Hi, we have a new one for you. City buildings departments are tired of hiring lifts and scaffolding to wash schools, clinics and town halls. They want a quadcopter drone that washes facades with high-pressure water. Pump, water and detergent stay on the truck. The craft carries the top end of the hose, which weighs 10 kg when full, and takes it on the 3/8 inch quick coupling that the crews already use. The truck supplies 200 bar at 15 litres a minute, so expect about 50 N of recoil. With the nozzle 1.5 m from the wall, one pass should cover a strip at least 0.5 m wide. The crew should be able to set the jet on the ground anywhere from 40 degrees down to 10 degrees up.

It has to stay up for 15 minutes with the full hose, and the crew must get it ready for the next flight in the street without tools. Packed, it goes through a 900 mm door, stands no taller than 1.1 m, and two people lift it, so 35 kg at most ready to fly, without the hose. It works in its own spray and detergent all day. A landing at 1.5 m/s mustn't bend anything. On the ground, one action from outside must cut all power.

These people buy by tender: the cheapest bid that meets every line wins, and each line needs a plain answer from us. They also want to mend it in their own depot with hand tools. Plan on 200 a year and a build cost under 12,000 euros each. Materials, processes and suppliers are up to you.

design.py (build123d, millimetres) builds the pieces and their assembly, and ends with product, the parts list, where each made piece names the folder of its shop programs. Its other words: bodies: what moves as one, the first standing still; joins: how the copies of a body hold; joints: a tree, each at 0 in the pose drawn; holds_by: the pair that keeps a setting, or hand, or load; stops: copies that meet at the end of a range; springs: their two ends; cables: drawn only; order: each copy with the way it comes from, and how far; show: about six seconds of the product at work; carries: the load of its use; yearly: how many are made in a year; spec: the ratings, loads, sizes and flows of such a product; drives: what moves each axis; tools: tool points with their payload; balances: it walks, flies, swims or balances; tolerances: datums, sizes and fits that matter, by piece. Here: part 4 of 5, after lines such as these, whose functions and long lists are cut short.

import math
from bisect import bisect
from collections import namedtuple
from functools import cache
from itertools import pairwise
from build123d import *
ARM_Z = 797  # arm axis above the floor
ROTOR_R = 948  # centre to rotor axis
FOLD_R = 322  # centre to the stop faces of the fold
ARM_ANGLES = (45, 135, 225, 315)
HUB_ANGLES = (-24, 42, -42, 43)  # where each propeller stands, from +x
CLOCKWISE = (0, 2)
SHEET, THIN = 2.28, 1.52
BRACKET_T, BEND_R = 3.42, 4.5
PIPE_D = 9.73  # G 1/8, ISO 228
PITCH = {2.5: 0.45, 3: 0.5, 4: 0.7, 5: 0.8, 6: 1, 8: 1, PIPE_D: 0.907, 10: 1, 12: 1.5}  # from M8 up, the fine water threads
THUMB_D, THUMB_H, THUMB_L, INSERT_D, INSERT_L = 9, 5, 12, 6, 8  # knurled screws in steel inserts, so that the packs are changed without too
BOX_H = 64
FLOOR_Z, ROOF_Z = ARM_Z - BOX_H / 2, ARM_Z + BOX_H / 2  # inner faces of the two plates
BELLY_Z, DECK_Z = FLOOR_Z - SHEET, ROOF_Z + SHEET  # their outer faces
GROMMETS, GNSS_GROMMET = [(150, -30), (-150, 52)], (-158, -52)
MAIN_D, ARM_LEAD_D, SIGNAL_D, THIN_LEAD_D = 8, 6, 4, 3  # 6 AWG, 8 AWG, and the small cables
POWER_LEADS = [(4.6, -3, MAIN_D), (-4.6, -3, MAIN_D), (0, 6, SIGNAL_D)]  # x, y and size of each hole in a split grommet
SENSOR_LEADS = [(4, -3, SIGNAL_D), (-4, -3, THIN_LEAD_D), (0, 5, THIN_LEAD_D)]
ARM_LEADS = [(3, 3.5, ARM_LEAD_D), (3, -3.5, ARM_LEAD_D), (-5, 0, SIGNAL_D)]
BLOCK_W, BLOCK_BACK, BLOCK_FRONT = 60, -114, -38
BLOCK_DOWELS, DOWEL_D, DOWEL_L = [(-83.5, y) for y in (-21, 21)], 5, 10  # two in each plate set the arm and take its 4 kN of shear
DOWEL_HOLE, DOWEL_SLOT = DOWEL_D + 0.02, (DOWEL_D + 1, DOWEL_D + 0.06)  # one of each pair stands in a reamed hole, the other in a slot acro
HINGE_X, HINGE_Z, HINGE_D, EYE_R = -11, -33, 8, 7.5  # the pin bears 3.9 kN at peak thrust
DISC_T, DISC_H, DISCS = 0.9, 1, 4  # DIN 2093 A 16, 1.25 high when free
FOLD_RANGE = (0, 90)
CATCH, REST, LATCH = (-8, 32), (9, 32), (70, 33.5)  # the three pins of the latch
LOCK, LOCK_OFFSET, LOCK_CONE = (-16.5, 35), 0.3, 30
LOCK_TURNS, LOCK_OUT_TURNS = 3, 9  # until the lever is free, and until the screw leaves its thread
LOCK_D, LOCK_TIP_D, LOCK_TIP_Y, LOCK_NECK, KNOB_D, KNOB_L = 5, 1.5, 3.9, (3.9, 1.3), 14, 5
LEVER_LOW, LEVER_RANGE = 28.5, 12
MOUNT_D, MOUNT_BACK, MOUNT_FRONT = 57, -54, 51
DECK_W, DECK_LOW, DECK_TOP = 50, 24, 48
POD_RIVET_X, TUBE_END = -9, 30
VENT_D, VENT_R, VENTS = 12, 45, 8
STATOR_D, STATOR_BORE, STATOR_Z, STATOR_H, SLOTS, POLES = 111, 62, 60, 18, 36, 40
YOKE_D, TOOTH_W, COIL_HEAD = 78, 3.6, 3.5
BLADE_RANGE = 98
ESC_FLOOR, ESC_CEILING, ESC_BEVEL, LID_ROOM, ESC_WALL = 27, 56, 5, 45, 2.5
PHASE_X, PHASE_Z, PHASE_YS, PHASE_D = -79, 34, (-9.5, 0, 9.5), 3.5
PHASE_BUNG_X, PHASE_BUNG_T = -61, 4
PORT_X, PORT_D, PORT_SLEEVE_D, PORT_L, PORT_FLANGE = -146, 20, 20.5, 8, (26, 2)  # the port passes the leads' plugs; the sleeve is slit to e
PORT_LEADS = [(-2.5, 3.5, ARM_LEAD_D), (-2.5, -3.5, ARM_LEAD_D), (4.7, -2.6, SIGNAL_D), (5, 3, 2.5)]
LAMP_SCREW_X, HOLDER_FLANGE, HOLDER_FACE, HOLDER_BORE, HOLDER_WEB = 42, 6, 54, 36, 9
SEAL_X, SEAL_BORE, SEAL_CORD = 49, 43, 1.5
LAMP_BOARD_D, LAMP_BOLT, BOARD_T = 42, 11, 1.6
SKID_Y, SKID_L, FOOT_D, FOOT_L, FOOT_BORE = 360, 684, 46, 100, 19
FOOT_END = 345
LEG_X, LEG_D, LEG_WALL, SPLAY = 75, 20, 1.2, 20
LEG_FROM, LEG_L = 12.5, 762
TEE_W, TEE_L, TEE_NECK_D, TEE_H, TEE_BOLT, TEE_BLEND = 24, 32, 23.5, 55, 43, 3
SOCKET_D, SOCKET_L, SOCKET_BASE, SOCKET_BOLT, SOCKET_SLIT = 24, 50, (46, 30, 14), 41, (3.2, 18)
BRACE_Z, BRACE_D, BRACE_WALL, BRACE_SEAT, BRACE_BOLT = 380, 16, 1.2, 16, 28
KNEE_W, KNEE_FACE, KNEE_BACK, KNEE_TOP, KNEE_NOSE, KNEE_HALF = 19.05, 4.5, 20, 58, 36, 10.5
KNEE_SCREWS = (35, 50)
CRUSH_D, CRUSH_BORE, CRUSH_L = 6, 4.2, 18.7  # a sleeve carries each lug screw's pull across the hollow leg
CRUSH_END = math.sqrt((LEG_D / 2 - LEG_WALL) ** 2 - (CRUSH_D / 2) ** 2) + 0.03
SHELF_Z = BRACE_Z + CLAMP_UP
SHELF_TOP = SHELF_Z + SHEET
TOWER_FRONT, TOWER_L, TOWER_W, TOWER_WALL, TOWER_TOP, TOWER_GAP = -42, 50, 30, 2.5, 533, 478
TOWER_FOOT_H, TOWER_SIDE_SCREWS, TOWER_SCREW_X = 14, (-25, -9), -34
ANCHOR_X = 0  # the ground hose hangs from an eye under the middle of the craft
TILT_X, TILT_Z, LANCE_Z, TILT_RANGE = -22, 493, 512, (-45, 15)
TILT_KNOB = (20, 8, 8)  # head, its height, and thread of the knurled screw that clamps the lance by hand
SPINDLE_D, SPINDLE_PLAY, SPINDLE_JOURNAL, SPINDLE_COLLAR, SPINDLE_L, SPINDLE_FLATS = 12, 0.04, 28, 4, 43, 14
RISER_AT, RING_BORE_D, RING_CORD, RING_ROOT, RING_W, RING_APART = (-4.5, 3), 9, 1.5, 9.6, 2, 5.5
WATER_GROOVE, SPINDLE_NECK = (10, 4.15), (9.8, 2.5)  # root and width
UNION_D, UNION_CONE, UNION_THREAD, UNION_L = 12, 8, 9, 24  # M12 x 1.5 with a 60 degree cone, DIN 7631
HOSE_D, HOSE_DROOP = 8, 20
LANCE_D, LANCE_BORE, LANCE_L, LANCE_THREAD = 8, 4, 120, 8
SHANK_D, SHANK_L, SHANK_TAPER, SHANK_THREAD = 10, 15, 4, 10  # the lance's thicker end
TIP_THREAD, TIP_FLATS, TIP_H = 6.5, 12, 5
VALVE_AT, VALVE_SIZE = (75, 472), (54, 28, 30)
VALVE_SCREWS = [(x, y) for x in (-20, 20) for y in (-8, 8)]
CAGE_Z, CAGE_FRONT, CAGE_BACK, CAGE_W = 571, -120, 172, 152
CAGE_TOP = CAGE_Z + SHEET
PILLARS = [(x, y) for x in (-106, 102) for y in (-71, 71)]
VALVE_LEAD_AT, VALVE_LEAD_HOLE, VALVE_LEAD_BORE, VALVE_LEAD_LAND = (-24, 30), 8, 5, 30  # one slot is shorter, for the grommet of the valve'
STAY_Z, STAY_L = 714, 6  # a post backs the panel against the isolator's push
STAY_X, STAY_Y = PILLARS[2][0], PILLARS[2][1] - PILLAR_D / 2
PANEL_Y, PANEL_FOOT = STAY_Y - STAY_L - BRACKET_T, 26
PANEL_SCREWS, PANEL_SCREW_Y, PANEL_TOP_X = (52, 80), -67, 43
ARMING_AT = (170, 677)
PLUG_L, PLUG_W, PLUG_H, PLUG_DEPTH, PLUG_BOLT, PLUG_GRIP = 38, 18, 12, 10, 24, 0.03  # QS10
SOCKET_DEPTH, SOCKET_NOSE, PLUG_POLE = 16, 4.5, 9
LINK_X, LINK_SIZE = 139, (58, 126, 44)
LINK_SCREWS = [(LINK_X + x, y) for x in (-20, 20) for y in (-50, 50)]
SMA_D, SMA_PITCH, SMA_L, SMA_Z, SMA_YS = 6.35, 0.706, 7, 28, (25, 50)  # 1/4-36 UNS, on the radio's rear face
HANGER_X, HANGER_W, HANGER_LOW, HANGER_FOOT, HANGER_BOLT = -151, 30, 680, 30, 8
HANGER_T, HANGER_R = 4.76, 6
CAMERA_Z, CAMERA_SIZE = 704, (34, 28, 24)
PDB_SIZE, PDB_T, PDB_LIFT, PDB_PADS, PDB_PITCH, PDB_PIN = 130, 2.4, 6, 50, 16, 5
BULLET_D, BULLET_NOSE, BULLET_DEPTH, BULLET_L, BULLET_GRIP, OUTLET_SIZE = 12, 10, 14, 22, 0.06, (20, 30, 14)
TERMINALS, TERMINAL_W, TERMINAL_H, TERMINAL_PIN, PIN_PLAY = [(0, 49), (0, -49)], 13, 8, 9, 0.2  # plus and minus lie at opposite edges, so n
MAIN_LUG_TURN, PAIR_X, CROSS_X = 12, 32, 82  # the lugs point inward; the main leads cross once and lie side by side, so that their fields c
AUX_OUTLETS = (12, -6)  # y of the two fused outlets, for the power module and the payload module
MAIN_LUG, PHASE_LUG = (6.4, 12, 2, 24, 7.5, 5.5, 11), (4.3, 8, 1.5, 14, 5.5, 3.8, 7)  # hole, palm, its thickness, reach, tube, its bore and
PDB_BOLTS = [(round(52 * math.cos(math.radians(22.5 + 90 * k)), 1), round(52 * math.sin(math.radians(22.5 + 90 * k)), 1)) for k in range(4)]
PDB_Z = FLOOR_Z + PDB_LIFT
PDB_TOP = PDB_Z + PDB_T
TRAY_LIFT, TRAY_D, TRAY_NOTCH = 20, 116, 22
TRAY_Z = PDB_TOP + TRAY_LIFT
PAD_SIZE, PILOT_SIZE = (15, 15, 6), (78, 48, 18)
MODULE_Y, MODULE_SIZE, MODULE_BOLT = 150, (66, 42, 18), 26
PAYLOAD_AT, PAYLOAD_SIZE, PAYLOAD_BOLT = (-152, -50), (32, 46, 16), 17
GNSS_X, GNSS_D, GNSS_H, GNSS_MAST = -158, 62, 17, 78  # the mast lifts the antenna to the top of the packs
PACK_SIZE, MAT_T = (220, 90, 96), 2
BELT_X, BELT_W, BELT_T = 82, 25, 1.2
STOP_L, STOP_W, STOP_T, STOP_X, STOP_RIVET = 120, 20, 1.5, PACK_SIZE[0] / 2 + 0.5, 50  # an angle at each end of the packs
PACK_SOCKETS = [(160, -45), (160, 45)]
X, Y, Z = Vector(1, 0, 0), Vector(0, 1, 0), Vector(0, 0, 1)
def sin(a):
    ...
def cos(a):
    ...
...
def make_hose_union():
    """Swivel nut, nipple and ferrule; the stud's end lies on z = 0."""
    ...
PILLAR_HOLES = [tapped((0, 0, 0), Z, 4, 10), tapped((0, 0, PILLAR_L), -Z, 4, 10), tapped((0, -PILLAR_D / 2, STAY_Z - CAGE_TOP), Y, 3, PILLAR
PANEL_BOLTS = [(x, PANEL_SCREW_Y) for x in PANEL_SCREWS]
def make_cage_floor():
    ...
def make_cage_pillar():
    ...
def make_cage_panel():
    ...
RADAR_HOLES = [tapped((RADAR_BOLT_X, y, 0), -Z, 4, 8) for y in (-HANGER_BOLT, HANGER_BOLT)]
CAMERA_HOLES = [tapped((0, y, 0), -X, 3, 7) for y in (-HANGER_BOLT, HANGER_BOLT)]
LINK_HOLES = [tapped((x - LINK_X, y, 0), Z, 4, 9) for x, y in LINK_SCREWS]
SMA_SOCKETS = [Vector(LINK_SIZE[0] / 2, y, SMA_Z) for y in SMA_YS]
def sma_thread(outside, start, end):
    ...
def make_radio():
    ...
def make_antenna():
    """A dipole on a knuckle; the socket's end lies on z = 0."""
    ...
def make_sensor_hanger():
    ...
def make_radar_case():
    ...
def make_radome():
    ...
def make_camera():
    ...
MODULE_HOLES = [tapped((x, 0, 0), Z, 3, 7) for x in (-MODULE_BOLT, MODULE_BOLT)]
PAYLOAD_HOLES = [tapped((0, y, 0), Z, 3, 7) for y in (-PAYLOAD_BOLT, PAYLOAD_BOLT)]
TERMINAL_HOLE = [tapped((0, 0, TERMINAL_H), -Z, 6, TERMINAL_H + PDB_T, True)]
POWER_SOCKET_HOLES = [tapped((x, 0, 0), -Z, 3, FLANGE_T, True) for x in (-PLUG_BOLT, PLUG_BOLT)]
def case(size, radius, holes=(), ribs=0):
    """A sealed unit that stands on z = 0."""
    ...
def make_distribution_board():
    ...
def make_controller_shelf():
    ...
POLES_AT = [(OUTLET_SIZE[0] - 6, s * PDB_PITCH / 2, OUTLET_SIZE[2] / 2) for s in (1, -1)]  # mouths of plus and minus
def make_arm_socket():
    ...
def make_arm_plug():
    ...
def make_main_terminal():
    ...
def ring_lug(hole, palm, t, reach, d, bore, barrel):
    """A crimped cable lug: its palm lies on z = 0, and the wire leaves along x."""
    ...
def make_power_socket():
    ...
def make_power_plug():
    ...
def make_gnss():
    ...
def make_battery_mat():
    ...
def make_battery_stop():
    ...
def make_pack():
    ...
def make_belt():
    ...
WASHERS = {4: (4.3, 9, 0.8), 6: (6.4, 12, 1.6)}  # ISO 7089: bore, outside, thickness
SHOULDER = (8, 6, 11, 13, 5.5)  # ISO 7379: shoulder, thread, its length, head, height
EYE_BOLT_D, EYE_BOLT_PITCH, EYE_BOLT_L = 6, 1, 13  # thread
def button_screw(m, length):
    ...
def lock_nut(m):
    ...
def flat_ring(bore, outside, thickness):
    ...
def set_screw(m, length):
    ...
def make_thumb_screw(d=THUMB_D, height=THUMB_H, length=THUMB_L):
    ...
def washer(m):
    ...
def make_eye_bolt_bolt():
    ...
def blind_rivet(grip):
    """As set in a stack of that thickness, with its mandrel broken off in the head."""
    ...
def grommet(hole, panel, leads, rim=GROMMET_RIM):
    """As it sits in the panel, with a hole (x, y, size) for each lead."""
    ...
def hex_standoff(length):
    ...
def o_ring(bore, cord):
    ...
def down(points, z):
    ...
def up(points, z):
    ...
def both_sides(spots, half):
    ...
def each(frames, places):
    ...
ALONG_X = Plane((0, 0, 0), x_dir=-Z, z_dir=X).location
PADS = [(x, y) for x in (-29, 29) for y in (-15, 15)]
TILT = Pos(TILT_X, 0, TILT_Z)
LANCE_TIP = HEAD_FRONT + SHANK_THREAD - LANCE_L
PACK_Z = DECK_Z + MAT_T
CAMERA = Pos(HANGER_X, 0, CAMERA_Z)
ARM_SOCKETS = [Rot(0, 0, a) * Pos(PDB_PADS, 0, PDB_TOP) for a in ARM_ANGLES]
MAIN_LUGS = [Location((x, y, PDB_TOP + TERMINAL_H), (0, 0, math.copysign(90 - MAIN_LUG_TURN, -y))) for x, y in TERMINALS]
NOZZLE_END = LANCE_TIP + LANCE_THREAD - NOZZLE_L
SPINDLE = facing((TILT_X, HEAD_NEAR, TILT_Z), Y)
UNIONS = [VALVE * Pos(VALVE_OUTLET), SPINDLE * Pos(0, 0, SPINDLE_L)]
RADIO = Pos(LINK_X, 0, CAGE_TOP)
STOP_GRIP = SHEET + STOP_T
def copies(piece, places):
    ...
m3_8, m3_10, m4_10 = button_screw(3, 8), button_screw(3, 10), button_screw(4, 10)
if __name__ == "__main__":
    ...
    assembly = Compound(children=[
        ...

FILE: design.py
        *copies(o_ring(SEAL_BORE, SEAL_CORD), each(LAMPS, [Pos(0, 0, SEAL_X)])),  # Lamp seal
        *copies(make_lamp_board(), each(LAMPS, [Pos(0, 0, HOLDER_FACE)])),  # Lamp board
        *copies(button_screw(3, 6), each(LAMPS, down([(-LAMP_BOLT, 0), (LAMP_BOLT, 0)], HOLDER_FACE + BOARD_T))),  # Lamp board screw
        *copies(make_lens(), LAMPS),  # Lamp lens
        *copies(m3_10, each(PODS, both_sides([(LAMP_SCREW_X, 0)], MOUNT_D / 2))),  # Lamp screw

        *copies(make_leg_socket(), SOCKETS),  # Leg socket
        *copies(m4_10, down(SOCKET_BOLTS, FLOOR_Z)),  # Socket screw
        *copies(make_leg(), each(LEGS, [Pos(0, 0, LEG_FROM)])),  # Leg
        *copies(button_screw(4, 30), each(SOCKETS, [facing((-SOCKET_D / 2, 0, -SOCKET_BOLT), -X)])),  # Leg bolt
        *copies(lock_nut(4), each(SOCKETS, [facing((SOCKET_D / 2, 0, -SOCKET_BOLT), X)])),  # Leg nut
        *copies(make_tee(), LEGS),  # Tee
        *copies(button_screw(4, 30), each(LEGS, [facing((0, -d / 2, z), -Y) for d, z in ((TEE_W, 0), (TEE_NECK_D, TEE_BOLT))])),  # Tee bolt
        *copies(lock_nut(4), each(LEGS, [facing((0, d / 2, z), Y) for d, z in ((TEE_W, 0), (TEE_NECK_D, TEE_BOLT))])),  # Tee nut
        *copies(make_skid(), each(SKIDS, [Pos(-SKID_L / 2, 0, 0) * ALONG_X])),  # Skid
        *copies(make_foot(), each(SKIDS, [facing((s * FOOT_END, 0, 0), -s * X) for s in (-1, 1)])),  # Foot
        *copies(make_brace_lug(), KNEES),  # Brace lug
        *copies(make_lug_sleeve(), each(KNEES, [facing((0, CRUSH_END, z), -Y) for z in KNEE_SCREWS])),  # Lug sleeve
        *copies(button_screw(4, 30), each(KNEES, [facing((0, CRUSH_END - CRUSH_L, z), -Y) for z in KNEE_SCREWS])),  # Lug screw
        *copies(make_brace(), [Location((x, -BRACE_L / 2, BRACE_Z), (-90, 0, 0)) for x in (-LEG_X, LEG_X)]),  # Brace
        *copies(button_screw(3, 25), each(KNEES, [facing(LEVEL * BRACE_BOLT - X * KNEE_W / 2, -X)])),  # Brace bolt
        *copies(lock_nut(3), each(KNEES, [facing(LEVEL * BRACE_BOLT + X * KNEE_W / 2, X)])),  # Brace nut

        *copies(make_shelf_clamp(), CLAMPS),  # Shelf clamp
        Pos(0, 0, SHELF_Z) * make_shelf(),  # Shelf-1
        *copies(button_screw(4, 30), down(CLAMP_PINCHES, SHELF_TOP)),  # Clamp screw
        *copies(m4_10, down(CLAMP_FIXINGS, SHELF_TOP)),  # Shelf screw
        Pos(0, 0, SHELF_TOP) * make_tower_foot(),  # Tower foot-1
        Pos(0, 0, SHELF_TOP) * make_tower(),  # Lance tower-1
        *copies(m4_10, up([(TOWER_SCREW_X, 0)], SHELF_Z) + both_sides([(x, SHELF_TOP + FOOT_SCREW_Z) for x in TOWER_SIDE_SCREWS], TOWER_W / 2)),  # Tower screw
        Location((ANCHOR_X, 0, SHELF_Z), (180, 0, 90)) * make_eye_bolt_bolt(),  # Hose anchor-1
        TILT * make_lance_head(),  # Lance head-1
        TILT * Pos(HEAD_THREADS[1].at) * set_screw(6, 6),  # Head plug-1
        SPINDLE * make_spindle(),  # Lance spindle-1
        *copies(o_ring(RING_BORE_D, RING_CORD), [SPINDLE * Pos(0, 0, z) for z in RING_ZS]),  # Spindle seal
        facing((TILT_X, -TOWER_W / 2, TILT_Z), -Y) * button_screw(5, 8),  # Tilt bolt-1
        facing((TILT_X, -TOWER_W / 2, LANCE_Z), -Y) * washer(4),  # Tilt washer-1
        facing((TILT_X, -TOWER_W / 2 - WASHERS[4][2], LANCE_Z), -Y) * make_thumb_screw(*TILT_KNOB),  # Tilt clamp screw-1
        facing((LANCE_TIP, 0, LANCE_Z), X) * make_lance(),  # Lance-1
        facing((LANCE_TIP + LANCE_THREAD, 0, LANCE_Z), -X) * make_nozzle(),  # Nozzle-1
        Plane((NOZZLE_END, 0, LANCE_Z), x_dir=Z, z_dir=-X).location * make_fan_tip(),  # Fan tip-1
        *copies(make_hose_union(), UNIONS),  # Hose union
        Pos(0, 0, 0) * make_valve_plate(),  # Valve plate-1
        VALVE * make_valve(),  # Valve-1
        *copies(m4_10, each([VALVE], up(VALVE_SCREWS, -BRACKET_T))),  # Valve screw

        Pos(0, 0, CAGE_Z) * make_cage_floor(),  # Cage floor-1
        Pos(*VALVE_LEAD_AT, CAGE_TOP) * grommet(VALVE_LEAD_HOLE, SHEET, [(0, 0, VALVE_LEAD_BORE)], 1.5),  # Valve grommet-1
        *copies(make_cage_pillar(), down(PILLARS, CAGE_TOP)),  # Cage pillar
        *copies(m4_10, down(PILLARS, FLOOR_Z) + up(PILLARS, CAGE_Z)),  # Pillar screw
        Pos(0, 0, 0) * make_cage_panel(),  # Cage panel-1
        facing((STAY_X, STAY_Y, STAY_Z), -Y) * flat_ring(3.2, 6, STAY_L),  # Panel spacer-1
        facing((STAY_X, PANEL_Y, STAY_Z), -Y) * button_screw(3, 16),  # Panel screw-1
        *copies(button_screw(4, 12), down([(PANEL_TOP_X, PANEL_SCREW_Y)], FLOOR_Z) + up(PANEL_BOLTS, CAGE_Z - BRACKET_T) + up(CHEEK_BOLTS, SHELF_Z)),  # Bracket bolt
        *copies(lock_nut(4), up([(PANEL_TOP_X, PANEL_SCREW_Y)], BELLY_Z - BRACKET_T) + down(PANEL_BOLTS, CAGE_TOP) + down(CHEEK_BOLTS, SHELF_TOP + BRACKET_T)),  # Bracket nut
        *copies(button_screw(4, 14), down(HANGER_BOLTS, FLOOR_Z)),  # Hanger bolt
        *copies(lock_nut(4), up(HANGER_BOLTS, BELLY_Z - HANGER_T)),  # Hanger nut
        RADIO * make_radio(),  # Radio link-1
        *copies(make_antenna(), [RADIO * Plane(at + X * SMA_L, x_dir=lean, z_dir=X).location for at, lean in zip(SMA_SOCKETS, (-Z, Y))]),  # Antenna
        *copies(m4_10, up(LINK_SCREWS, CAGE_Z)),  # Link screw
        Pos(0, 0, 0) * make_sensor_hanger(),  # Sensor hanger-1
        RADAR * make_radar_case(),  # Radar-1
        RADAR * make_radome(),  # Radome-1
        *copies(m4_10, [RADAR * Pos(h.at + Z * HANGER_T) for h in RADAR_HOLES]),  # Radar screw
        CAMERA * make_camera(),  # Camera-1
        *copies(m3_10, [CAMERA * facing(h.at + X * HANGER_T, X) for h in CAMERA_HOLES]),  # Camera screw

        Pos(0, 0, PDB_Z) * make_distribution_board(),  # Distribution board-1
        *copies(tube(7, 1.9, PDB_LIFT), down(PDB_BOLTS, FLOOR_Z)),  # Board spacer
        *copies(hex_standoff(TRAY_LIFT), down(PDB_BOLTS, PDB_TOP)),  # Board standoff
        *copies(button_screw(3, 16), up(PDB_BOLTS, BELLY_Z)),  # Board screw
        *copies(make_arm_socket(), ARM_SOCKETS),  # Arm socket
        *copies(make_arm_plug(), each(ARM_SOCKETS, [facing(at, X) for at in POLES_AT])),  # Arm plug
        *copies(make_main_terminal(), down(TERMINALS, PDB_TOP)),  # Main terminal
        *copies(ring_lug(*MAIN_LUG), MAIN_LUGS),  # Main lug
        *copies(button_screw(6, 8), each(MAIN_LUGS, [Pos(0, 0, MAIN_LUG[2])])),  # Main screw
        Pos(0, 0, TRAY_Z) * make_controller_shelf(),  # Avionics shelf-1
        *copies(m3_8, down(PDB_BOLTS, TRAY_Z + THIN) + up(MODULE_BOLTS, BELLY_Z)),  # Avionics screw
        *copies(case(PAD_SIZE, 2), down(PADS, TRAY_Z + THIN)),  # Damping pad
        Pos(0, 0, TRAY_Z + THIN + PAD_SIZE[2]) * case(PILOT_SIZE, 5),  # Flight controller-1
        Pos(0, MODULE_Y, FLOOR_Z) * case(MODULE_SIZE, 3, MODULE_HOLES, ribs=6),  # Power module-1
        Pos(*PAYLOAD_AT, FLOOR_Z) * case(PAYLOAD_SIZE, 3, PAYLOAD_HOLES, ribs=6),  # Payload module-1
        Pos(GNSS_X, 0, DECK_Z) * make_gnss(),  # Satellite receiver-1
        *copies(make_power_socket(), POWER_SOCKETS),  # Power socket
        *copies(m3_8, [socket * Pos(x, 0, t) for socket, t in zip(POWER_SOCKETS, (SHEET, SHEET, BRACKET_T)) for x in (-PLUG_BOLT, PLUG_BOLT)]),  # Power socket screw
        *copies(make_power_plug(), POWER_SOCKETS[:2]),  # Battery plug
        POWER_SOCKETS[2] * make_power_plug(),  # Isolator plug-1
        Pos(0, 0, DECK_Z) * make_battery_mat(),  # Battery mat-1
        *copies(make_battery_stop(), each(SIDES[::2], [Pos(STOP_X, 0, DECK_Z)])),  # Battery stop
        *copies(blind_rivet(STOP_GRIP), down(STOP_RIVETS, DECK_Z + STOP_T)),  # Stop rivet
        *copies(make_pack(), [Pos(0, s * PACK_SIZE[1] / 2, PACK_Z) for s in (-1, 1)]),  # Battery
        *copies(make_belt(), [Pos(x, 0, ROOF_Z) for x in (-BELT_X, BELT_X)]),  # Battery strap
    ])

# ---------------------------------------------------------------- product
BLACK, STEEL = "#16171a anodised", "stainless steel"
AL, AL_HARD, AL_SHEET = "aluminium 6061-T6", "aluminium 7075-T6", "aluminium 5052-H32"
BEARING = "sealed deep-groove ball bearing 6002-2RS C3, 15 x 32 x 9"
QUAD = range(4)


def made(name, material, finish=BLACK, holes=(), **more):
    return {name: {"folder": name.lower().replace(" ", "_"), "material": material, "finish": finish, **({"threads": threads(holes)} if threads(holes) else {}), **more}}


def unit(name, bought, material, finish, grams, **more):
    return {name: {"bought": bought, "material": material, "finish": finish, "grams": grams, **more}}


def standard(bought, *names, finish=STEEL):
    return {name: {"bought": bought, "finish": finish} for name in names}


def ids(name, count, start=0):
    return [f"{name}-{start + i + 1}" for i in range(count)]


PER_ARM = {"Root dowel": 4, "Latch pin": 3, "Hinge bush": 2, "Drag plate": 2, "Hinge spring": DISCS, "Sleeve rivet": 4, "Pod screw": 3, "Pod rivet": 2, "Arm plug": 2,
           "Motor screw": 4, "Bearing outer ring": 2, "Bearing inner ring": 2, "Cover screw": 3, "Hub screw": 4, "Blade bush": 2, "Blade spring": 2, "Thrust ring": 2, "Blade washer": 2, "Blade screw": 2,
           "Lid screw": 2, "Phase lug": 3, "Phase screw": 3, "Terminal cover screw": 2, "Tray screw": 2, "Strap screw": 4, "Lamp board screw": 2, "Lamp screw": 2,
           "Tee bolt": 2, "Tee nut": 2, "Lug sleeve": 2, "Lug screw": 2}


def of(k, *names):
    """The copies of these pieces that belong to arm or leg k."""
    return [copy for name in names for copy in ids(name, PER_ARM.get(name, 1), k * PER_ARM.get(name, 1))]


def blades(k):
    return ids("Clockwise blade" if k in CLOCKWISE else "Anticlockwise blade", 2, k // 2 * 2)


def numbers(vector):
    return [round(v, 4) for v in vector]


def put(what, direction=None, travel=30, frame=Location(), **more):
    step = {"put": [what] if isinstance(what, str) else what, **more}
    return step if direction is None else {**step, "from": numbers(way(frame, direction)), "travel": travel}


def group(name, steps, direction, travel, frame=Location()):
    return [{"group": name, "steps": steps}, put("@" + name, direction, travel, frame)]


def from_sides(what, frame, travel=30):
    half = len(what) // 2
    return [put(what[:half], Y, travel, frame), put(what[half:], -Y, travel, frame)]


def motor_steps(k):
    outer, inner = of(k, "Bearing outer ring"), of(k, "Bearing inner ring")
    bell = [put(of(k, "Bell")), put(of(k, "Motor shaft"), Z, 60), put(of(k, "Magnet ring"), -Z, 50), put(of(k, "Wave washer"), -Z, 45)]
    return [put(of(k, "Motor base")), put([outer[1], inner[1]], -Z, 45), put(of(k, "Bearing spacer"), -Z, 40), put([outer[0], inner[0]], -Z, 30),
            put(of(k, "Stator core", "Stator winding"), Z, 45), *group(f"bell {k + 1}", bell, Z, 50), put(of(k, "Circlip"), -Z, 20), put(of(k, "Bearing cover"), -Z, 20), put(of(k, "Cover screw"), -Z, 20)]


def pod_steps(k):
    pod = PODS[k]
    lamp = [put(of(k, "Lamp holder")), put(of(k, "Lamp bung"), X, 15, pod), put(of(k, "Lamp seal"), X, 20, pod), put(of(k, "Lamp board"), X, 20, pod), put(of(k, "Lamp board screw"), X, 20, pod), put(of(k, "Lamp lens"), X, 35, pod)]
    return [put(of(k, "Pod mount")), put(of(k, "Lead sleeve"), Z, 15), *group(f"motor {k + 1}", motor_steps(k), Z, 20), put(of(k, "Motor screw"), -Z, 100), put(of(k, "Deck cap"), X, 20, pod),
            put(of(k, "Controller tray"), -X, 30, pod), *from_sides(of(k, "Tray screw"), pod), *group(f"lamp {k + 1}", lamp, X, 40, pod), *from_sides(of(k, "Lamp screw"), pod)]


def controller_steps(k):
    """The controller's leads go down the port before its lid; the motor's leads are screwed on through the opening in the lid."""
    return [put(of(k, "Port sleeve"), Z, 35), put(of(k, "Phase bung"), path=[numbers(way(ARMS[k], -25 * X)), [0, 0, 25]]), put(of(k, "Lid gasket"), Z, 20),
            {"group": f"lid {k + 1}", "steps": [put(of(k, "Controller lid")), put(of(k, "Speed controller"), -Z)]},
            put(f"@lid {k + 1}", path=[[0, 0, 0.5], numbers(way(ARMS[k], -8 * X)), [0, 0, 30]]), put(of(k, "Lid screw"), Z, 35),
            *(put(of(k, name), Z, 40) for name in ("Phase lug", "Phase screw", "Cover gasket", "Terminal cover", "Terminal cover screw"))]


def root_steps(k):
    dowels = of(k, "Root dowel")
    return group(f"root {k + 1}", [put(of(k, "Root block")), put(dowels[:2], Z, 15), put(dowels[2:], -Z, 15), put(of(k, "Latch pin")[0], -Y, 40, ARMS[k])], Z, 20)


def arm_steps(k):
    arm, pins, out = ARMS[k], of(k, "Latch pin"), way(ARMS[k], X)
    wing = [put(of(k, "Arm sleeve")), *from_sides(of(k, "Hinge bush"), arm), put(of(k, "Arm tube"), X, 90, arm), put(of(k, "Sleeve screw"), -Y, 30, arm), *from_sides(of(k, "Sleeve rivet"), arm),
            *group(f"pod {k + 1}", pod_steps(k), X, 250, arm), put(of(k, "Pod screw"), -Y, 30, arm), *from_sides(of(k, "Pod rivet"), arm),
            put(of(k, "Controller strap"), -Z, 80), *from_sides(of(k, "Strap screw"), arm), *controller_steps(k)]
    pin = [put(of(k, "Hinge screw")), *(put(spring, Y, 55, arm) for spring in reversed(of(k, "Hinge spring")))]
    latch = [put(of(k, "Latch lever")), put(pins[1], -Y, 30, arm)]
    return [*group(f"arm {k + 1}", wing, X, 40, arm), put(of(k, "Drag plate"), -Z, 25), *group(f"hinge {k + 1}", pin, -Y, 60, arm),
            *(put(of(k, name), Y, 25, arm) for name in ("Drag sleeve", "Hinge washer", "Hinge nut")),
            put(of(k, "Latch spring"), Z, 20), *group(f"latch {k + 1}", latch, Z, 25), put(pins[2], -Y, 30, arm), put(of(k, "Lock screw"), Y, 25, arm),
            put(of(k, "Arm grommet"), path=[numbers(10 * out), numbers(way(arm, 60 * Y))]),
            put(of(k, "Arm plug"), path=[numbers(16 * out), [0, 0, 30], numbers(-16 * out), [0, 0, 40]])]


def propeller_steps(k):
    """The blades of a rotor are a pair, matched by weight and moment."""
    moulded = [step for blade, bush in zip(blades(k), of(k, "Blade bush")) for step in group(blade.lower(), [put(bush), put(blade, Z, 20)], Z, 40)]
    return [put(of(k, "Propeller hub"), Z, 20), put(of(k, "Blade spring"), Z, 25), put(of(k, "Thrust ring"), Z, 25), *moulded,
            put(of(k, "Blade washer"), Z, 20), put(of(k, "Hub plate"), Z, 20), put(of(k, "Hub screw"), Z, 45), put(of(k, "Blade screw"), Z, 40)]


def brace_steps(n):
    """Brace n joins the near leg and the far leg that stand at the same x."""
    legs = (n, 3 - n)
    frame = [put(f"Brace-{n + 1}"), put(f"Shelf clamp-{2 * n + 1}", -Y, 220), put(f"Shelf clamp-{2 * n + 2}", Y, 220)]
    for k in legs:
        frame += [put(of(k, "Brace lug"), -LEVEL, 35, KNEES[k]), put(of(k, "Brace bolt"), -X, 35, KNEES[k]), put(of(k, "Brace nut"), X, 15, KNEES[k])]
    return [*group(f"brace {n + 1}", frame, -Z, 450), *(put(of(k, name), -Y, 40, LEGS[k]) for name in ("Lug sleeve", "Lug screw") for k in legs)]


def skid_steps(n):
    skid, legs = SKIDS[n], (2 * n, 2 * n + 1)
    runner = [put(f"Skid-{n + 1}"), *(put(of(k, name), s * X, travel, skid) for name, travel in (("Tee", 300), ("Foot", 110)) for k, s in zip(legs, (-1, 1)))]
    return [*group(f"skid {n + 1}", runner, -Z, 60, skid), put([c for k in legs for c in of(k, "Tee bolt")], -Y, 45, skid), put([c for k in legs for c in of(k, "Tee nut")], Y, 20, skid)]


def socket_steps(n):
    return [put(f"Power socket-{n + 1}", -Z, 20, POWER_SOCKETS[n]), put(ids("Power socket screw", 2, 2 * n), Z, 20, POWER_SOCKETS[n])]


SENSOR_STEPS = [put("Sensor hanger-1"), put(["Radar-1", "Radome-1"], -Z, 20), put(ids("Radar screw", 2), Z, 20, RADAR), put("Camera-1", -X, 20), put(ids("Camera screw", 2), X, 20)]
CAGE_STEPS = [put("Cage floor-1"), put("Valve grommet-1", Z, 20), put(ids("Cage pillar", 4), Z, 20), put(ids("Pillar screw", 4, 4), -Z, 20), put("Radio link-1", Z, 20), put(ids("Link screw", 4), -Z, 20),
              put(ids("Antenna", 2), X, 20), put("Cage panel-1", -Y, 40), put(ids("Bracket bolt", 2, 1), -Z, 20), put(ids("Bracket nut", 2, 1), Z, 15), put("Panel spacer-1", X, 40),
              put("Panel screw-1", -Y, 25), *socket_steps(2)]
LANCE_STEPS = [put("Lance head-1"), put("Head plug-1", Z, 15), put("Lance-1", -X, 20), put("Nozzle-1", -X, 20), put("Fan tip-1", -X, 20)]
SPINDLE_STEPS = [put("Lance spindle-1"), put("Spindle seal-2", -Y, 30), put("Spindle seal-1", -Y, 20)]
SHELF_STEPS = [put("Shelf-1"), put("Tower foot-1", Z, 20), put("Tower screw-1", -Z, 20), put("Lance tower-1", Z, 30), *from_sides(ids("Tower screw", 4, 1), Location(), 20),
               *group("lance", LANCE_STEPS, Z, 90), *group("spindle", SPINDLE_STEPS, Y, 40), put("Tilt bolt-1", -Y, 20), put("Tilt washer-1", -Y, 10), put("Tilt clamp screw-1", -Y, 20)]
VALVE_STEPS = [put("Valve plate-1"), put("Valve-1", Y, 20), put(ids("Valve screw", 4), -Y, 20)]
BOARD_STEPS = [put("Distribution board-1"), put(ids("Arm socket", 4) + ids("Main terminal", 2), Z, 20)]
TOP_STEPS = [put("Top plate-1"), *socket_steps(0), *socket_steps(1), put("Grommet-1", Z, 20), put(ids("Battery stop", 2), Z, 20), put(ids("Stop rivet", 4), Z, 20), put("Battery mat-1", Z, 30),
             put(ids("Canopy gasket", 4), Z, 20), put(ids("Corner gasket", 4), Z, 20), put("Satellite receiver-1", Z, 20)]
ORDER = [put("Bottom plate-1"), put(ids("Leg socket", 4), -Z, 20), put(ids("Socket screw", 16), Z, 20), put("Breather-1", Z, 20), *(step for k in QUAD for step in root_steps(k)),
         put(ids("Canopy post", 4) + ids("Standoff", 4), Z, 20), put(ids("Bottom screw", 20) + ids("Standoff screw", 4), -Z, 20),
         *(put(f"Post insert-{k + 1}", Z, 20, SIDES[k] * CANOPY_SEAT) for k in QUAD),
         put(ids("Board spacer", 4), Z, 20), *group("board", BOARD_STEPS, Z, 80), put(ids("Board standoff", 4), Z, 20), put(ids("Board screw", 4), -Z, 25),
         put(["Power module-1", "Payload module-1"], Z, 80), put(ids("Avionics screw", 4, 4), -Z, 20),
         *(step for k in QUAD for step in (put(of(k, "Leg"), -Z, 60, LEGS[k]), put(of(k, "Leg bolt"), -X, 40, LEGS[k]), put(of(k, "Leg nut"), X, 15, LEGS[k]))),
         *group("sensors", SENSOR_STEPS, -Z, 30), *group("cage", CAGE_STEPS, -Z, 60), put([*ids("Pillar screw", 4), *ids("Hanger bolt", 2), "Bracket bolt-1"], Z, 20),
         put([*ids("Hanger nut", 2), "Bracket nut-1"], -Z, 12), put(["Power grommet-1", "Sensor grommet-1"], Z, 20),
         put(ids("Side wall", 4), Z, 80), *group("top", TOP_STEPS, Z, 30), put(ids("Top screw", 20) + ids("Standoff screw", 4, 4), Z, 20), put(ids("Main lug", 2), Z, 70), put(ids("Main screw", 2), Z, 70),
         put("Avionics shelf-1", Z, 50), put(ids("Avionics screw", 4), Z, 50), put(ids("Damping pad", 4), Z, 50), put("Flight controller-1", Z, 40),
         *brace_steps(0), *brace_steps(1), {"group": "shelf", "steps": SHELF_STEPS}, put("@shelf", path=[[0, 0, 5], [-320, 0, 0]]), put(ids("Clamp screw", 4), Z, 35), put(ids("Shelf screw", 4), Z, 20),
         {"group": "valve", "steps": VALVE_STEPS}, put("@valve", path=[[0, 0, 5], [0, -20, 0], [250, 0, 0]]), put(ids("Bracket bolt", 2, 3), -Z, 20), put(ids("Bracket nut", 2, 3), Z, 12),
         put(ids("Hose union", 2), Y, 30), put("Hose anchor-1", -Z, 20),
         *skid_steps(0), *skid_steps(1), *(step for k in QUAD for step in arm_steps(k)), *(step for k in QUAD for step in propeller_steps(k)),
         put("Battery-1", Z, 30), put("Battery-2", Z, 30), put(ids("Battery strap", 2), in_place="threaded"), put(ids("Battery plug", 2), Z, 25), put("Canopy-1", Z, 180),
         *(put(of(k, name), Z, 20, SIDES[k] * CANOPY_SEAT) for k in QUAD for name in ("Canopy washer", "Canopy screw")), put("Isolator plug-1", -Y, 25)]

def arm_joins(k):
    one = lambda name: of(k, name)[0]
    pins, outer, inner = of(k, "Latch pin"), of(k, "Bearing outer ring"), of(k, "Bearing inner ring")
    return [*([copy, one("Root block"), "press"] for copy in (pins[0], *of(k, "Root dowel"))), [one("Arm grommet"), one("Root block"), "snap"],
            [pins[1], one("Latch lever"), "press"], [pins[2], one("Arm sleeve"), "press"], *([bush, one("Arm sleeve"), "press"] for bush in of(k, "Hinge bush")),
            *([copy, one("Arm tube"), "stake"] for copy in of(k, "Sleeve rivet", "Pod rivet")),
            [one("Arm sleeve"), one("Arm tube"), "clamp"], [one("Pod mount"), one("Arm tube"), "clamp"], [one("Port sleeve"), one("Arm tube"), "press"],
            *([copy, one("Controller tray"), "press"] for copy in of(k, "Port sleeve", "Phase bung")), [one("Lead sleeve"), one("Pod mount"), "press"], [one("Deck cap"), one("Pod mount"), "glue"],
            [one("Lamp bung"), one("Lamp holder"), "press"],
            # Both inner rings slide onto the shaft in retaining compound, which cures while the wave washer preloads the pair.
            [one("Stator core"), one("Motor base"), "glue"], *([ring, one("Motor base"), "press"] for ring in outer), *([ring, one("Motor shaft"), "glue"] for ring in inner),
            [one("Motor shaft"), one("Bell"), "press"], [one("Magnet ring"), one("Bell"), "glue"], [one("Circlip"), one("Motor shaft"), "snap"], [one("Speed controller"), one("Controller lid"), "glue"],
            *([blade, bush, "overmould"] for blade, bush in zip(blades(k), of(k, "Blade bush"))),
            [one("Foot"), f"Skid-{k // 2 + 1}", "press"], [one("Shelf clamp"), f"Brace-{k // 2 + 1}", "clamp"], *([strip, "Top plate-1", "glue"] for strip in of(k, "Canopy gasket", "Corner gasket")),
            *([one("Side wall"), plate, "glue"] for plate in ("Bottom plate-1", "Top plate-1")), [one("Stop rivet"), "Top plate-1", "stake"],
            [one("Damping pad"), "Avionics shelf-1", "glue"], [one("Damping pad"), "Flight controller-1", "glue"], [one("Arm socket"), "Distribution board-1", "solder"],
            *([plug, one("Arm socket"), "press"] for plug in of(k, "Arm plug"))]


def arm_bodies(k):
    pins = of(k, "Latch pin")
    return {f"arm {k + 1}": [pins[2], *of(k, "Arm tube", "Arm sleeve", "Latch spring", "Hinge bush", "Sleeve screw", "Sleeve rivet", "Port sleeve", "Lead sleeve", "Pod mount", "Pod screw",
                                          "Pod rivet", "Deck cap", "Motor base", "Motor screw", "Stator core", "Stator winding", "Bearing outer ring", "Bearing spacer", "Bearing cover", "Cover screw",
                                          "Controller tray", "Controller lid", "Speed controller", "Lid gasket", "Lid screw", "Phase bung", "Phase lug", "Phase screw", "Cover gasket", "Terminal cover",
                                          "Terminal cover screw", "Tray screw", "Controller strap", "Strap screw", "Lamp holder", "Lamp bung", "Lamp seal", "Lamp board", "Lamp board screw",
                                          "Lamp lens", "Lamp screw")],
            f"latch {k + 1}": [*of(k, "Latch lever"), pins[1]],
            f"lock {k + 1}": of(k, "Lock screw"),
            f"rotor {k + 1}": of(k, "Bell", "Magnet ring", "Motor shaft", "Circlip", "Wave washer", "Bearing inner ring", "Propeller hub", "Hub plate", "Hub screw", "Blade spring", "Thrust ring",
                                 "Blade washer", "Blade screw"),
            **{f"blade {k + 1}{side}": [blade, bush] for side, blade, bush in zip("ab", blades(k), of(k, "Blade bush"))}}


def across(k):
    """The rotor's turn that lays its hub across the arm, for folding."""
    return (ARM_ANGLES[k] - HUB_ANGLES[k] + 180) % 180 - 90


def arm_joints(k):
    n, fold, axis, unlocked = k + 1, FOLDS[k], numbers(way(ARMS[k], Y)), {f"lock {k + 1}": 360 * LOCK_TURNS}
    return [{"name": f"fold {n}", "type": "hinge", "on": "frame", "moves": f"arm {n}", "at": numbers(spot(fold, HINGE_X, 0, HINGE_Z)), "axis": axis, "range": list(FOLD_RANGE),
             "after": {**unlocked, f"latch {n}": LEVER_RANGE, f"rotor {n}": across(k)}, "holds_by": [*of(k, "Latch lever"), of(k, "Latch pin")[0]]},
            {"name": f"latch {n}", "type": "hinge", "on": f"arm {n}", "moves": f"latch {n}", "at": numbers(spot(fold, LATCH[0], 0, LATCH[1])), "axis": axis, "range": [0, LEVER_RANGE], "after": unlocked},
            {"name": f"lock {n}", "type": "screw", "on": f"latch {n}", "moves": f"lock {n}", "at": numbers(spot(fold, LOCK[0], PAD_Y, LOCK[1])), "axis": axis, "pitch": PITCH[LOCK_D],
             "range": [0, 360 * LOCK_OUT_TURNS], "comes_out": True},
            {"name": f"rotor {n}", "type": "hinge", "on": f"arm {n}", "moves": f"rotor {n}", "at": numbers(spot(PODS[k], 0, 0, STATOR_Z)), "axis": [0, 0, 1]},
            *({"name": f"blade {n}{side}", "type": "hinge", "on": f"rotor {n}", "moves": f"blade {n}{side}", "at": numbers((ROTORS[k] * place).position), "axis": [0, 0, 1], "range": [-BLADE_RANGE, BLADE_RANGE],
               "holds_by": [shim, blade]} for side, place, shim, blade in zip("ab", BLADES, of(k, "Blade washer"), blades(k)))]


def cable(d, colour, *points, body="frame", frame=Location()):
    """Points are (x, y, z, direction), in the given frame."""
    return {"d": d, "finish": f"{colour} rubber", "through": [[body, numbers(spot(frame, *p[:3])), numbers(way(frame, Vector(p[3]).normalized()))] for p in points]}


def joined(first, second):
    return {**first, "through": first["through"] + second["through"]}


def slack(y):
    """Waves in the tube give 60 mm; the fold draws 47. A braided sleeve guards the leads there"""
    return [*((-560 + 52 * i, y, 15 * (-1) ** i - 3.5, X) for i in range(7)), (-200, y, -3, X)]


def arm_cables(k):
    arm, on_pod = ARMS[k], {"body": f"arm {k + 1}", "frame": PODS[k]}
    root, sleeve, pilot = FOLD_R + BLOCK_BACK, FOLD_R + 20 - ROTOR_R, TRAY_Z + 16 - ARM_Z
    leads = [joined(cable(d, colour, (PDB_PADS + px + BULLET_L, py, PDB_TOP + pz - ARM_Z, X), (150, y + 16, -12, X), (root, y, -low, X), (FOLD_R - 30, y, -low, X), frame=arm),
                    cable(d, colour, (sleeve, y, -low, X), *slack(y), (PORT_X + x - 22, y, -5, X), (PORT_X + x, y, ESC_FLOOR - PORT_L - 2, Z), (PORT_X + x, y, ESC_BOARD_Z, Z), **on_pod))
             for colour, (px, py, pz), (low, y, d), (x, _, _) in zip(("red", "black"), POLES_AT, ARM_LEADS, PORT_LEADS)]
    high, (x, y, d) = -ARM_LEADS[2][0], PORT_LEADS[2]
    signal = joined(cable(d, "grey", (PILOT_SIZE[1] / 2 / cos(45), 0, pilot, X), (75, 0, pilot, X), (140, -16, 8, X), (root, 0, high, X), (FOLD_R - 30, 0, high, X), frame=arm),
                    cable(d, "grey", (sleeve, -9.5, -1, X), *slack(-9.5), (PORT_X - 20, y, -13, X), (PORT_X + x, y, 16, Z), (PORT_X + x, y, ESC_BOARD_Z, Z), **on_pod))
    x, y, d = PORT_LEADS[3]
    lamp = cable(d, "white", (PORT_X + x, y, ESC_BOARD_Z - LAMP_SOCKET_H, -Z), (PORT_X + x, y, 15, -Z), (PORT_X + 20, y, 0, X), (TUBE_END, 0, 0, X), (HOLDER_FACE, 0, 0, X), **on_pod)
    phases = [cable(PHASE_D, colour, (PHASE_X + PHASE_LUG[3], y, PHASE_LEAD_Z, X), (PHASE_BUNG_X + PHASE_BUNG_T, y, PHASE_LEAD_Z, X), (x - VENT_R, y / 5, DECK_TOP, Z),
                    (x - VENT_R, y / 5, STATOR_Z - COIL_HEAD, Z), **on_pod) for colour, x, y in zip(("blue", "yellow", "orange"), (1.8, -1.2, 1.8), PHASE_YS)]
    return [*leads, signal, lamp, *phases]


def through_floor(at, lead, direction):
    """A lead's straight way through its hole in a grommet of the bottom plate."""
    points = [(at[0] + lead[0], at[1] + lead[1], z, direction) for z in (BELLY_Z - 8, FLOOR_Z + 5)]
    return points if direction == Z else points[::-1]


def to_terminal(lug, side):
    """A main lead's way from the crossing, where plus lies over minus, under the avionics shelf to its lug."""
    end = spot(lug, MAIN_LUG[3], 0, MAIN_LUG[4] / 2)
    return [(CROSS_X, 0, PDB_TOP + (TRAY_LIFT + side * MAIN_D) / 2, (-1, 0.3 * side, 0)), (PAIR_X, side * MAIN_D / 2, end.Z, -X), (*end, way(lug, -X))]


def power_cables():
    (sx, sy), pole = PACK_SOCKETS[1], PLUG_POLE
    under, over, back = ROOF_Z + SOCKET_NOSE - SOCKET_DEPTH, ROOF_Z + SOCKET_NOSE + PLUG_H, PANEL_Y + BRACKET_T - SOCKET_NOSE + SOCKET_DEPTH
    plus, minus = (to_terminal(lug, side) for lug, side in zip(MAIN_LUGS, (1, -1)))
    return [*(cable(MAIN_D, colour, (PACK_SIZE[0] / 2, y + side, PACK_Z + 50, X), (sx, y + side, over, -Z)) for _, y in PACK_SOCKETS for colour, side in (("red", -pole), ("black", pole))),
            cable(MAIN_D, "black", (sx, pole - sy, under, -Z), (sx, 0, under - 30, Y), (sx, sy - pole, under, Z)),
            cable(MAIN_D, "red", (sx, -pole - sy, under, -Z), *through_floor(GROMMETS[0], POWER_LEADS[0], -Z), (ARMING_AT[0], GROMMETS[0][1], 705, -Z), (ARMING_AT[0], back, ARMING_AT[1] - pole, -Y)),
            cable(MAIN_D, "red", (ARMING_AT[0], back, ARMING_AT[1] + pole, Y), *through_floor(GROMMETS[0], POWER_LEADS[1], Z), (122, -19, ARM_Z - 1, (-1, 0.6, 0)), *plus),
            cable(MAIN_D, "black", (sx, sy + pole, under, -Z), (133, 30, ARM_Z - 17, (-1, -0.9, 0)), *minus)]


def small_cables():
    pilot, nose, outlet, low, floor = TRAY_Z + 16, -PILOT_SIZE[0] / 2, PDB_TOP + 3, FLOOR_Z + 8, CAGE_TOP + THIN_LEAD_D / 2
    (px, py), (vx, vy) = PAYLOAD_AT, VALVE_LEAD_AT
    coil = spot(VALVE, 0, VALVE_SIZE[1] / 2 + VALVE_COIL - 10, (VALVE_SIZE[2] + VALVE_SIZE[1]) / 2)
    radar, camera, valve = ([*through_floor(GROMMETS[1], lead, Z), (px + x, 22, FLOOR_Z + 30, -Y), (px + x, py + PAYLOAD_SIZE[1] / 2, low, -Y)] for lead, x in zip(SENSOR_LEADS, (8, -8, 0)))
    return [cable(SIGNAL_D, "black", (-PDB_SIZE / 2, AUX_OUTLETS[0], outlet, -X), (-95, 45, FLOOR_Z + 4, Y), (-85, 125, FLOOR_Z + 5, (0.4, 1, 0)), (-MODULE_SIZE[0] / 2, MODULE_Y, low, X)),
            cable(SIGNAL_D, "black", (-PDB_SIZE / 2, AUX_OUTLETS[1], outlet, -X), (px + PAYLOAD_SIZE[0] / 2, py + 10, low, -X)),
            cable(SIGNAL_D, "grey", (18, MODULE_Y - MODULE_SIZE[1] / 2, low, -Y), (18, 65, pilot, -Y), (18, PILOT_SIZE[1] / 2, pilot, -Y)),
            cable(SIGNAL_D, "grey", (px + PAYLOAD_SIZE[0] / 2, py - 2, low, X), (-70, 0, pilot, X), (nose, 0, pilot, X)),
            cable(SIGNAL_D, "black", (LINK_X - 20, 58, CAGE_TOP + LINK_SIZE[2], Z), (112, 62, 700, Z), *through_floor(GROMMETS[0], POWER_LEADS[2], Z), (120, -14, pilot, -X), (-nose, -8, pilot, -X)),
            cable(THIN_LEAD_D, "black", (GNSS_X, -GNSS_D / 2, DECK_Z + GNSS_MAST + 6, -Y), (*GNSS_GROMMET, DECK_Z - 3, -Z), (GNSS_X + 25, -45, pilot, X), (nose, -12, pilot, X)),
            cable(SIGNAL_D, "black", (*spot(RADAR, 14, 28, 0), Z), *radar),
            cable(THIN_LEAD_D, "black", (HANGER_X - 20, CAMERA_SIZE[1] / 2, CAMERA_Z, Y), *camera),
            cable(THIN_LEAD_D, "black", (HANGER_X - 20, -CAMERA_SIZE[1] / 2, CAMERA_Z, -Y), (-135, -50, 698, (1, -0.2, -0.4)), (-98, -58, 650, -Z), (-98, -58, 610, -Z), (-65, -50, floor, X),
                  (65, -40, floor, X), (LINK_X - LINK_SIZE[0] / 2, -40, CAGE_TOP + 12, X)),
            cable(THIN_LEAD_D, "black", (*coil, Y), (20, 25, 462, (-1, 0.3, 1)), (-5, vy, 520, (-0.5, 0, 1)), (vx, vy, CAGE_Z - 10, Z), (vx, vy, CAGE_TOP + 3, Z), (-45, 36, CAGE_TOP + 16, -X),
                  (-98, 58, 615, Z), (-102, 60, 715, Z), *valve)]


def link_hose():
    """A drooping half circle with a swivel nut at each end; no bend is under the 40 mm radius that the hose allows."""
    a, b = (spot(union, 0, 0, UNION_L) for union in UNIONS)
    r, slope = (a.X - b.X) / 2, Vector(0, cos(HOSE_DROOP), -sin(HOSE_DROOP))
    reach = b.Y + r * sin(HOSE_DROOP)
    start, end = (p + (reach - p.Y) * Vector(0, 1, -tan(HOSE_DROOP / 2)) for p in (a, b))
    abreast = end + slope * (start - end).dot(slope)
    return cable(HOSE_D, "black", (*a, Y), (*start, slope), (*((start + abreast) / 2 + slope * r), abreast - start), (*abreast, -slope), (*end, -slope), (*b, -Y))


def spin(turns, **more):
    return {**{f"rotor {k + 1}": across(k) + (-360 if k in CLOCKWISE else 360) * turns for k in QUAD}, **more}


def folded_blades(k):
    inward = 90 if (HUB_ANGLES[k] + across(k) - ARM_ANGLES[k]) % 360 == 90 else -90
    return {f"blade {k + 1}a": inward, f"blade {k + 1}b": -inward}


def plate_tolerances(holes, slots, seat):
    """A plate is measured from the face that lies on the root blocks, and from two opposite dowel holes."""
    return {"datums": [numbers(spot(slots[0], 0, 2 * DOWEL_D, seat)), *(numbers(h.at + h.along * SHEET / 2) for h in holes[::2])],
            "features": [{"at": numbers(spot(place, 0, s * DOWEL_SLOT[1] / 2, SHEET / 2)), "place": 0.04} for place in slots for s in (1, -1)]
            + [{"at": numbers(spot(place, DOWEL_SLOT[0] / 2, 0, SHEET / 2)), "size": "H9"} for place in slots]}


product = {
    "name": "Facade-washing quadcopter",
    "yearly": 200,
    "pieces": {
        **made("Bottom plate", AL_HARD), **made("Top plate", AL_HARD), **made("Side wall", AL), **made("Canopy post", AL, holes=POST_HOLES), **made("Canopy gasket", "foam", "black foam"),
        **made("Corner gasket", "foam", "black foam"), **made("Drag plate", "phosphor bronze", "bronze"), **made("Drag sleeve", "stainless steel 303", STEEL),
        **made("Lock screw", "stainless steel 303", STEEL, threads=[male(LOCK_D, Z * LOCK_POINT, Z * (KNOB_Z - LOCK_NECK[1]))]),
        **made("Canopy", "ASA", "#a6a6a8 plastic"), **made("Root block", AL, holes=BLOCK_TAPS), **made("Arm sleeve", AL, holes=SLEEVE_PINCH), **made("Latch lever", AL_HARD),
        **made("Latch spring", "stainless steel 304", STEEL), **made("Arm tube", AL), **made("Port sleeve", "rubber EPDM", "black rubber"), **made("Lead sleeve", "rubber EPDM", "black rubber"),
        **made("Pod mount", AL, holes=MOUNT_PINCH),
        **made("Deck cap", "ASA", "black plastic"), **made("Motor base", AL, holes=BASE_HOLES), **made("Bearing spacer", AL, "aluminium"), **made("Bearing cover", AL),
        **made("Motor shaft", "stainless steel 420", STEEL), **made("Bell", AL, holes=BELL_HOLES), **made("Propeller hub", AL_HARD, holes=HUB_HOLES), **made("Hub plate", AL_HARD),
        **made("Clockwise blade", "PPS-GF40", "#3a3e48 plastic"), **made("Anticlockwise blade", "PPS-GF40", "#3a3e48 plastic"), **made("Blade bush", "stainless steel 303", STEEL),
        **made("Controller tray", AL, holes=TRAY_TAPS + TRAY_HOLES), **made("Controller lid", AL), **made("Controller strap", AL_SHEET), **made("Terminal cover", AL),
        **made("Lid gasket", "rubber EPDM", "black rubber"), **made("Cover gasket", "rubber EPDM", "black rubber"), **made("Phase bung", "rubber EPDM", "black rubber"),
        **made("Lamp holder", AL, "aluminium", HOLDER_HOLES), **made("Lamp bung", "rubber EPDM", "black rubber"), **made("Lamp board", "FR4", "white plastic"), **made("Lamp lens", "PC", "clear"),
        **made("Leg socket", AL, holes=SOCKET_TAPS), **made("Leg", AL_HARD), **made("Tee", AL), **made("Skid", AL_HARD), **made("Foot", "foam", "#26272b foam"), **made("Brace lug", AL, holes=KNEE_HOLES),
        **made("Lug sleeve", "stainless steel 304", STEEL), **made("Brace", AL), **made("Shelf clamp", AL, holes=CLAMP_HOLES), **made("Shelf", AL_HARD),
        **made("Tower foot", AL, holes=TOWER_FOOT_HOLES), **made("Lance tower", AL),
        **made("Lance head", AL, holes=HEAD_THREADS + HEAD_HOLES), **made("Nozzle", "brass C360", "brass", NOZZLE_THREADS), **made("Valve plate", AL_SHEET),
        **made("Lance spindle", "stainless steel 316", STEEL, threads=[*threads([SPINDLE_TAP]), male(UNION_D, Z * SPINDLE_L, Z * (COLLAR_TOP + SPINDLE_NECK[1]))]),
        # Hard-drawn tube; its threads, the head's plug and the tip are set in anaerobic hydraulic sealant, which is not drawn
        **made("Lance", "stainless steel 316", STEEL, threads=[male(LANCE_D, Z * 0, Z * (LANCE_THREAD + 1)), male(SHANK_D, Z * LANCE_L, Z * (LANCE_L - SHANK_THREAD - 1))]),
        **made("Cage floor", AL), **made("Cage pillar", AL, holes=PILLAR_HOLES), **made("Cage panel", AL_SHEET), **made("Sensor hanger", AL_SHEET),
        **made("Distribution board", "FR4", "green plastic"), **made("Avionics shelf", AL), **made("Battery mat", "foam", "black foam"), **made("Battery stop", "aluminium 6063-T6", "aluminium"),

        **unit("Stator core", "wound outrunner stator 111 x 18, 36 slots, 85 rpm/V, 60 A, 150 A peak", "electrical steel", "steel", 480),
        **unit("Stator winding", "wound outrunner stator 111 x 18, 36 slots, 85 rpm/V, 60 A, 150 A peak", "copper", "copper", 230),
        **unit("Magnet ring", "outrunner rotor ring 120 x 29 with 40 neodymium magnets", "steel", "blackened steel", 250),
        **unit("Speed controller", "field-oriented speed controller board, 18 to 63 V, 80 A, 150 A peak, short-circuit-proof, PWM and CAN, 12 V lamp output, potted, with supply leads and M4 phase terminals",
               "FR4", "green plastic", 130, threads=threads(PHASE_HOLES)),
        **unit("Battery", "lithium polymer pack 7S 25.9 V 30 Ah 25 C, 220 x 90 x 96, with 150 A time-lag fuse, protection board and thermistor", "lithium cells", "#23408e plastic", 4500),
        **unit("Battery strap", "hook-and-loop battery strap 25 mm", "fabric", "black fabric", 18, flexible=True),
        **unit("Power socket", "QS10 anti-spark panel socket, keyed, 180 A, 400 A for 10 s, brass thread inserts", "PA6", "#e6dcb8 plastic", 45, threads=threads(POWER_SOCKET_HOLES)),
        **unit("Battery plug", "QS10 cable plug, keyed, 180 A, 400 A for 10 s", "PA6", "#e6dcb8 plastic", 32),
        **unit("Isolator plug", "QS10 loop plug, main switch, 180 A, 400 A for 10 s", "PA6", "#e6dcb8 plastic", 38),
        **unit("Arm socket", "two-pole board socket for 8 mm bullet plugs, one pin and one sleeve, 120 A, 200 A for a minute", "PA6", "yellow plastic", 20),
        **unit("Arm plug", "insulated 8 mm bullet plug, keyed by its gender, 120 A, 200 A for a minute", "PA6", "yellow plastic", 7),
        **unit("Main terminal", "board power terminal with M6 thread, 13 x 13, 250 A", "brass", "tin-plated brass", 10, threads=threads(TERMINAL_HOLE)),
        **unit("Main lug", "tubular cable lug 16 mm2 for M6", "copper", "tin-plated copper", 5), **unit("Phase lug", "tubular cable lug 6 mm2 for M4", "copper", "tin-plated copper", 1.7),
        **unit("Flight controller", "flight controller with inertial sensors, barometer and CAN hub, sealed, 12 V 5 W", "aluminium", "#c8501e paint", 110),
        **unit("Power module", "power module, 18 to 63 V in, 12 V 8 A out, with voltage sensing, sealed", "aluminium", "aluminium", 85, threads=threads(MODULE_HOLES)),
        **unit("Payload module", "payload power module, 18 to 63 V in, three switched short-circuit-proof 12 V 2 A outputs, isolated CAN, sealed", "aluminium", "aluminium", 45, threads=threads(PAYLOAD_HOLES)),
        **unit("Satellite receiver", "RTK satellite receiver with compass, on a self-adhesive mast, CAN, 12 V 1 W", "ABS", "black plastic", 70),
        **unit("Radio link", "radio control and video link, sealed, 12 V 8 W", "aluminium", BLACK, 260, threads=[*threads(LINK_HOLES), *(sma_thread(True, at + X * SMA_L, at) for at in SMA_SOCKETS)]),
        **unit("Antenna", "2.4 GHz dipole antenna with knuckle and SMA plug", "TPU", "black plastic", 7, threads=[sma_thread(False, Z * (1 - SMA_L), Z * 0)]),
        **unit("Radar", "77 GHz wall radar, sealed, CAN, 12 V 2.5 W", "aluminium", BLACK, 95, threads=threads(RADAR_HOLES)), **unit("Radome", "77 GHz wall radar, sealed, CAN, 12 V 2.5 W", "PBT", "#8a8d98 plastic", 25),
        **unit("Camera", "pilot's camera, sealed, 12 V 2 W", "aluminium", BLACK, 45, threads=threads(CAMERA_HOLES)),
        **unit("Valve", "high-pressure solenoid valve DN5, 250 bar, 12 V 10 W, with 3/8 inch quick plug and M12x1.5 cone outlet", "stainless steel", STEEL, 390,
               threads=[*threads(VALVE_HOLES), male(UNION_D, VALVE_OUTLET, VALVE_OUTLET - Z * VALVE_STUD)]),
        **unit("Hose union", "swaged hose end with swivel nut M12x1.5 and 60 degree cone, DN4, 250 bar", "stainless steel", STEEL, 17, threads=threads([tapped((0, 0, -UNION_THREAD), Z, UNION_D, UNION_THREAD)])),
        **unit("Fan tip", "flat-fan spray tip, 25 degrees, size 045, G1/8, 275 bar", "hardened stainless steel", STEEL, 8, threads=[male(PIPE_D, Z * -TIP_THREAD, Z * 0)]),
        **unit("Hose anchor", "eye bolt M6, 75 kg, stainless A2", "stainless steel", STEEL, 45, threads=[male(EYE_BOLT_D, Z * -EYE_BOLT_L, Z * 0)]),
        **unit("Panel spacer", "aluminium round spacer M3 x 6, plain, outside 6", "aluminium", BLACK, 0.33),
        **unit("Damping pad", "self-adhesive gel damping pad 15 x 15 x 6", "silicone", "blue rubber", 1.4),
        **unit("Grommet", "rubber grommet for a 25 mm hole, 25 x 19, 2 mm panel", "rubber", "black rubber", 2.99, flexible=True),
        **unit("Power grommet", "split sealing grommet for a 25 mm hole, leads 8, 8 and 4, 2 mm panel", "rubber EPDM", "black rubber", 3.9, flexible=True),
        **unit("Sensor grommet", "split sealing grommet for a 25 mm hole, leads 4, 3 and 3, 2 mm panel", "rubber EPDM", "black rubber", 4.5, flexible=True),
        **unit("Arm grommet", "split sealing grommet for a 25 mm hole, leads 6, 6 and 4, 5 mm panel", "rubber EPDM", "black rubber", 5.5, flexible=True),
        **unit("Valve grommet", "rubber grommet for an 8 mm hole, 8 x 5, 2 mm panel", "rubber EPDM", "black rubber", 0.4, flexible=True),
        **unit("Breather", "push-in membrane vent for a 12 mm hole, IP67", "silicone", "black rubber", 1.1, flexible=True),
        **unit("Canopy screw", "knurled thumb screw M4 x 12, head 9, stainless A2", "stainless steel", STEEL, 3.5, threads=[male(4, Z * -THUMB_L, Z * 0)]),
        **unit("Tilt clamp screw", "knurled thumb screw M4 x 8, head 20, stainless A2", "stainless steel", STEEL, 20, threads=[male(4, Z * -TILT_KNOB[2], Z * 0)]),
        **unit("Post insert", "threaded insert M4 in M6, 8 long, stainless", "stainless steel", STEEL, 0.9, threads=[male(INSERT_D, Z * 0, Z * INSERT_L), *threads([tapped(Z * INSERT_L, -Z, 4, INSERT_L, True)])]),
        **unit("Standoff", "round aluminium standoff M3, 7 x 64, tapped both ends", "aluminium", "#b01820 paint", 6, threads=threads([tapped((0, 0, 0), Z, 3, 12), tapped((0, 0, BOX_H), -Z, 3, 12)])),
        **unit("Board standoff", "hexagon standoff M3 x 20", "PA6", "black plastic", 0.5, threads=threads([tapped((0, 0, 0), Z, 3, TRAY_LIFT)])),
        **unit("Board spacer", "nylon spacer sleeve 3.2 x 7 x 6", "PA6", "white plastic", 0.2),
        **unit("Hinge bush", "wrapped composite bush 8 x 10 x 10", "mild steel strip with sintered bronze and PTFE lining", "tin-plated steel", 2.1),
        **unit("Hinge screw", "shoulder screw 8 x 40, M6, ISO 7379, 12.9, zinc flake", "alloy steel 12.9", "zinc steel", 23, threads=[male(6, Z * 0, Z * -SHOULDER[2])]),
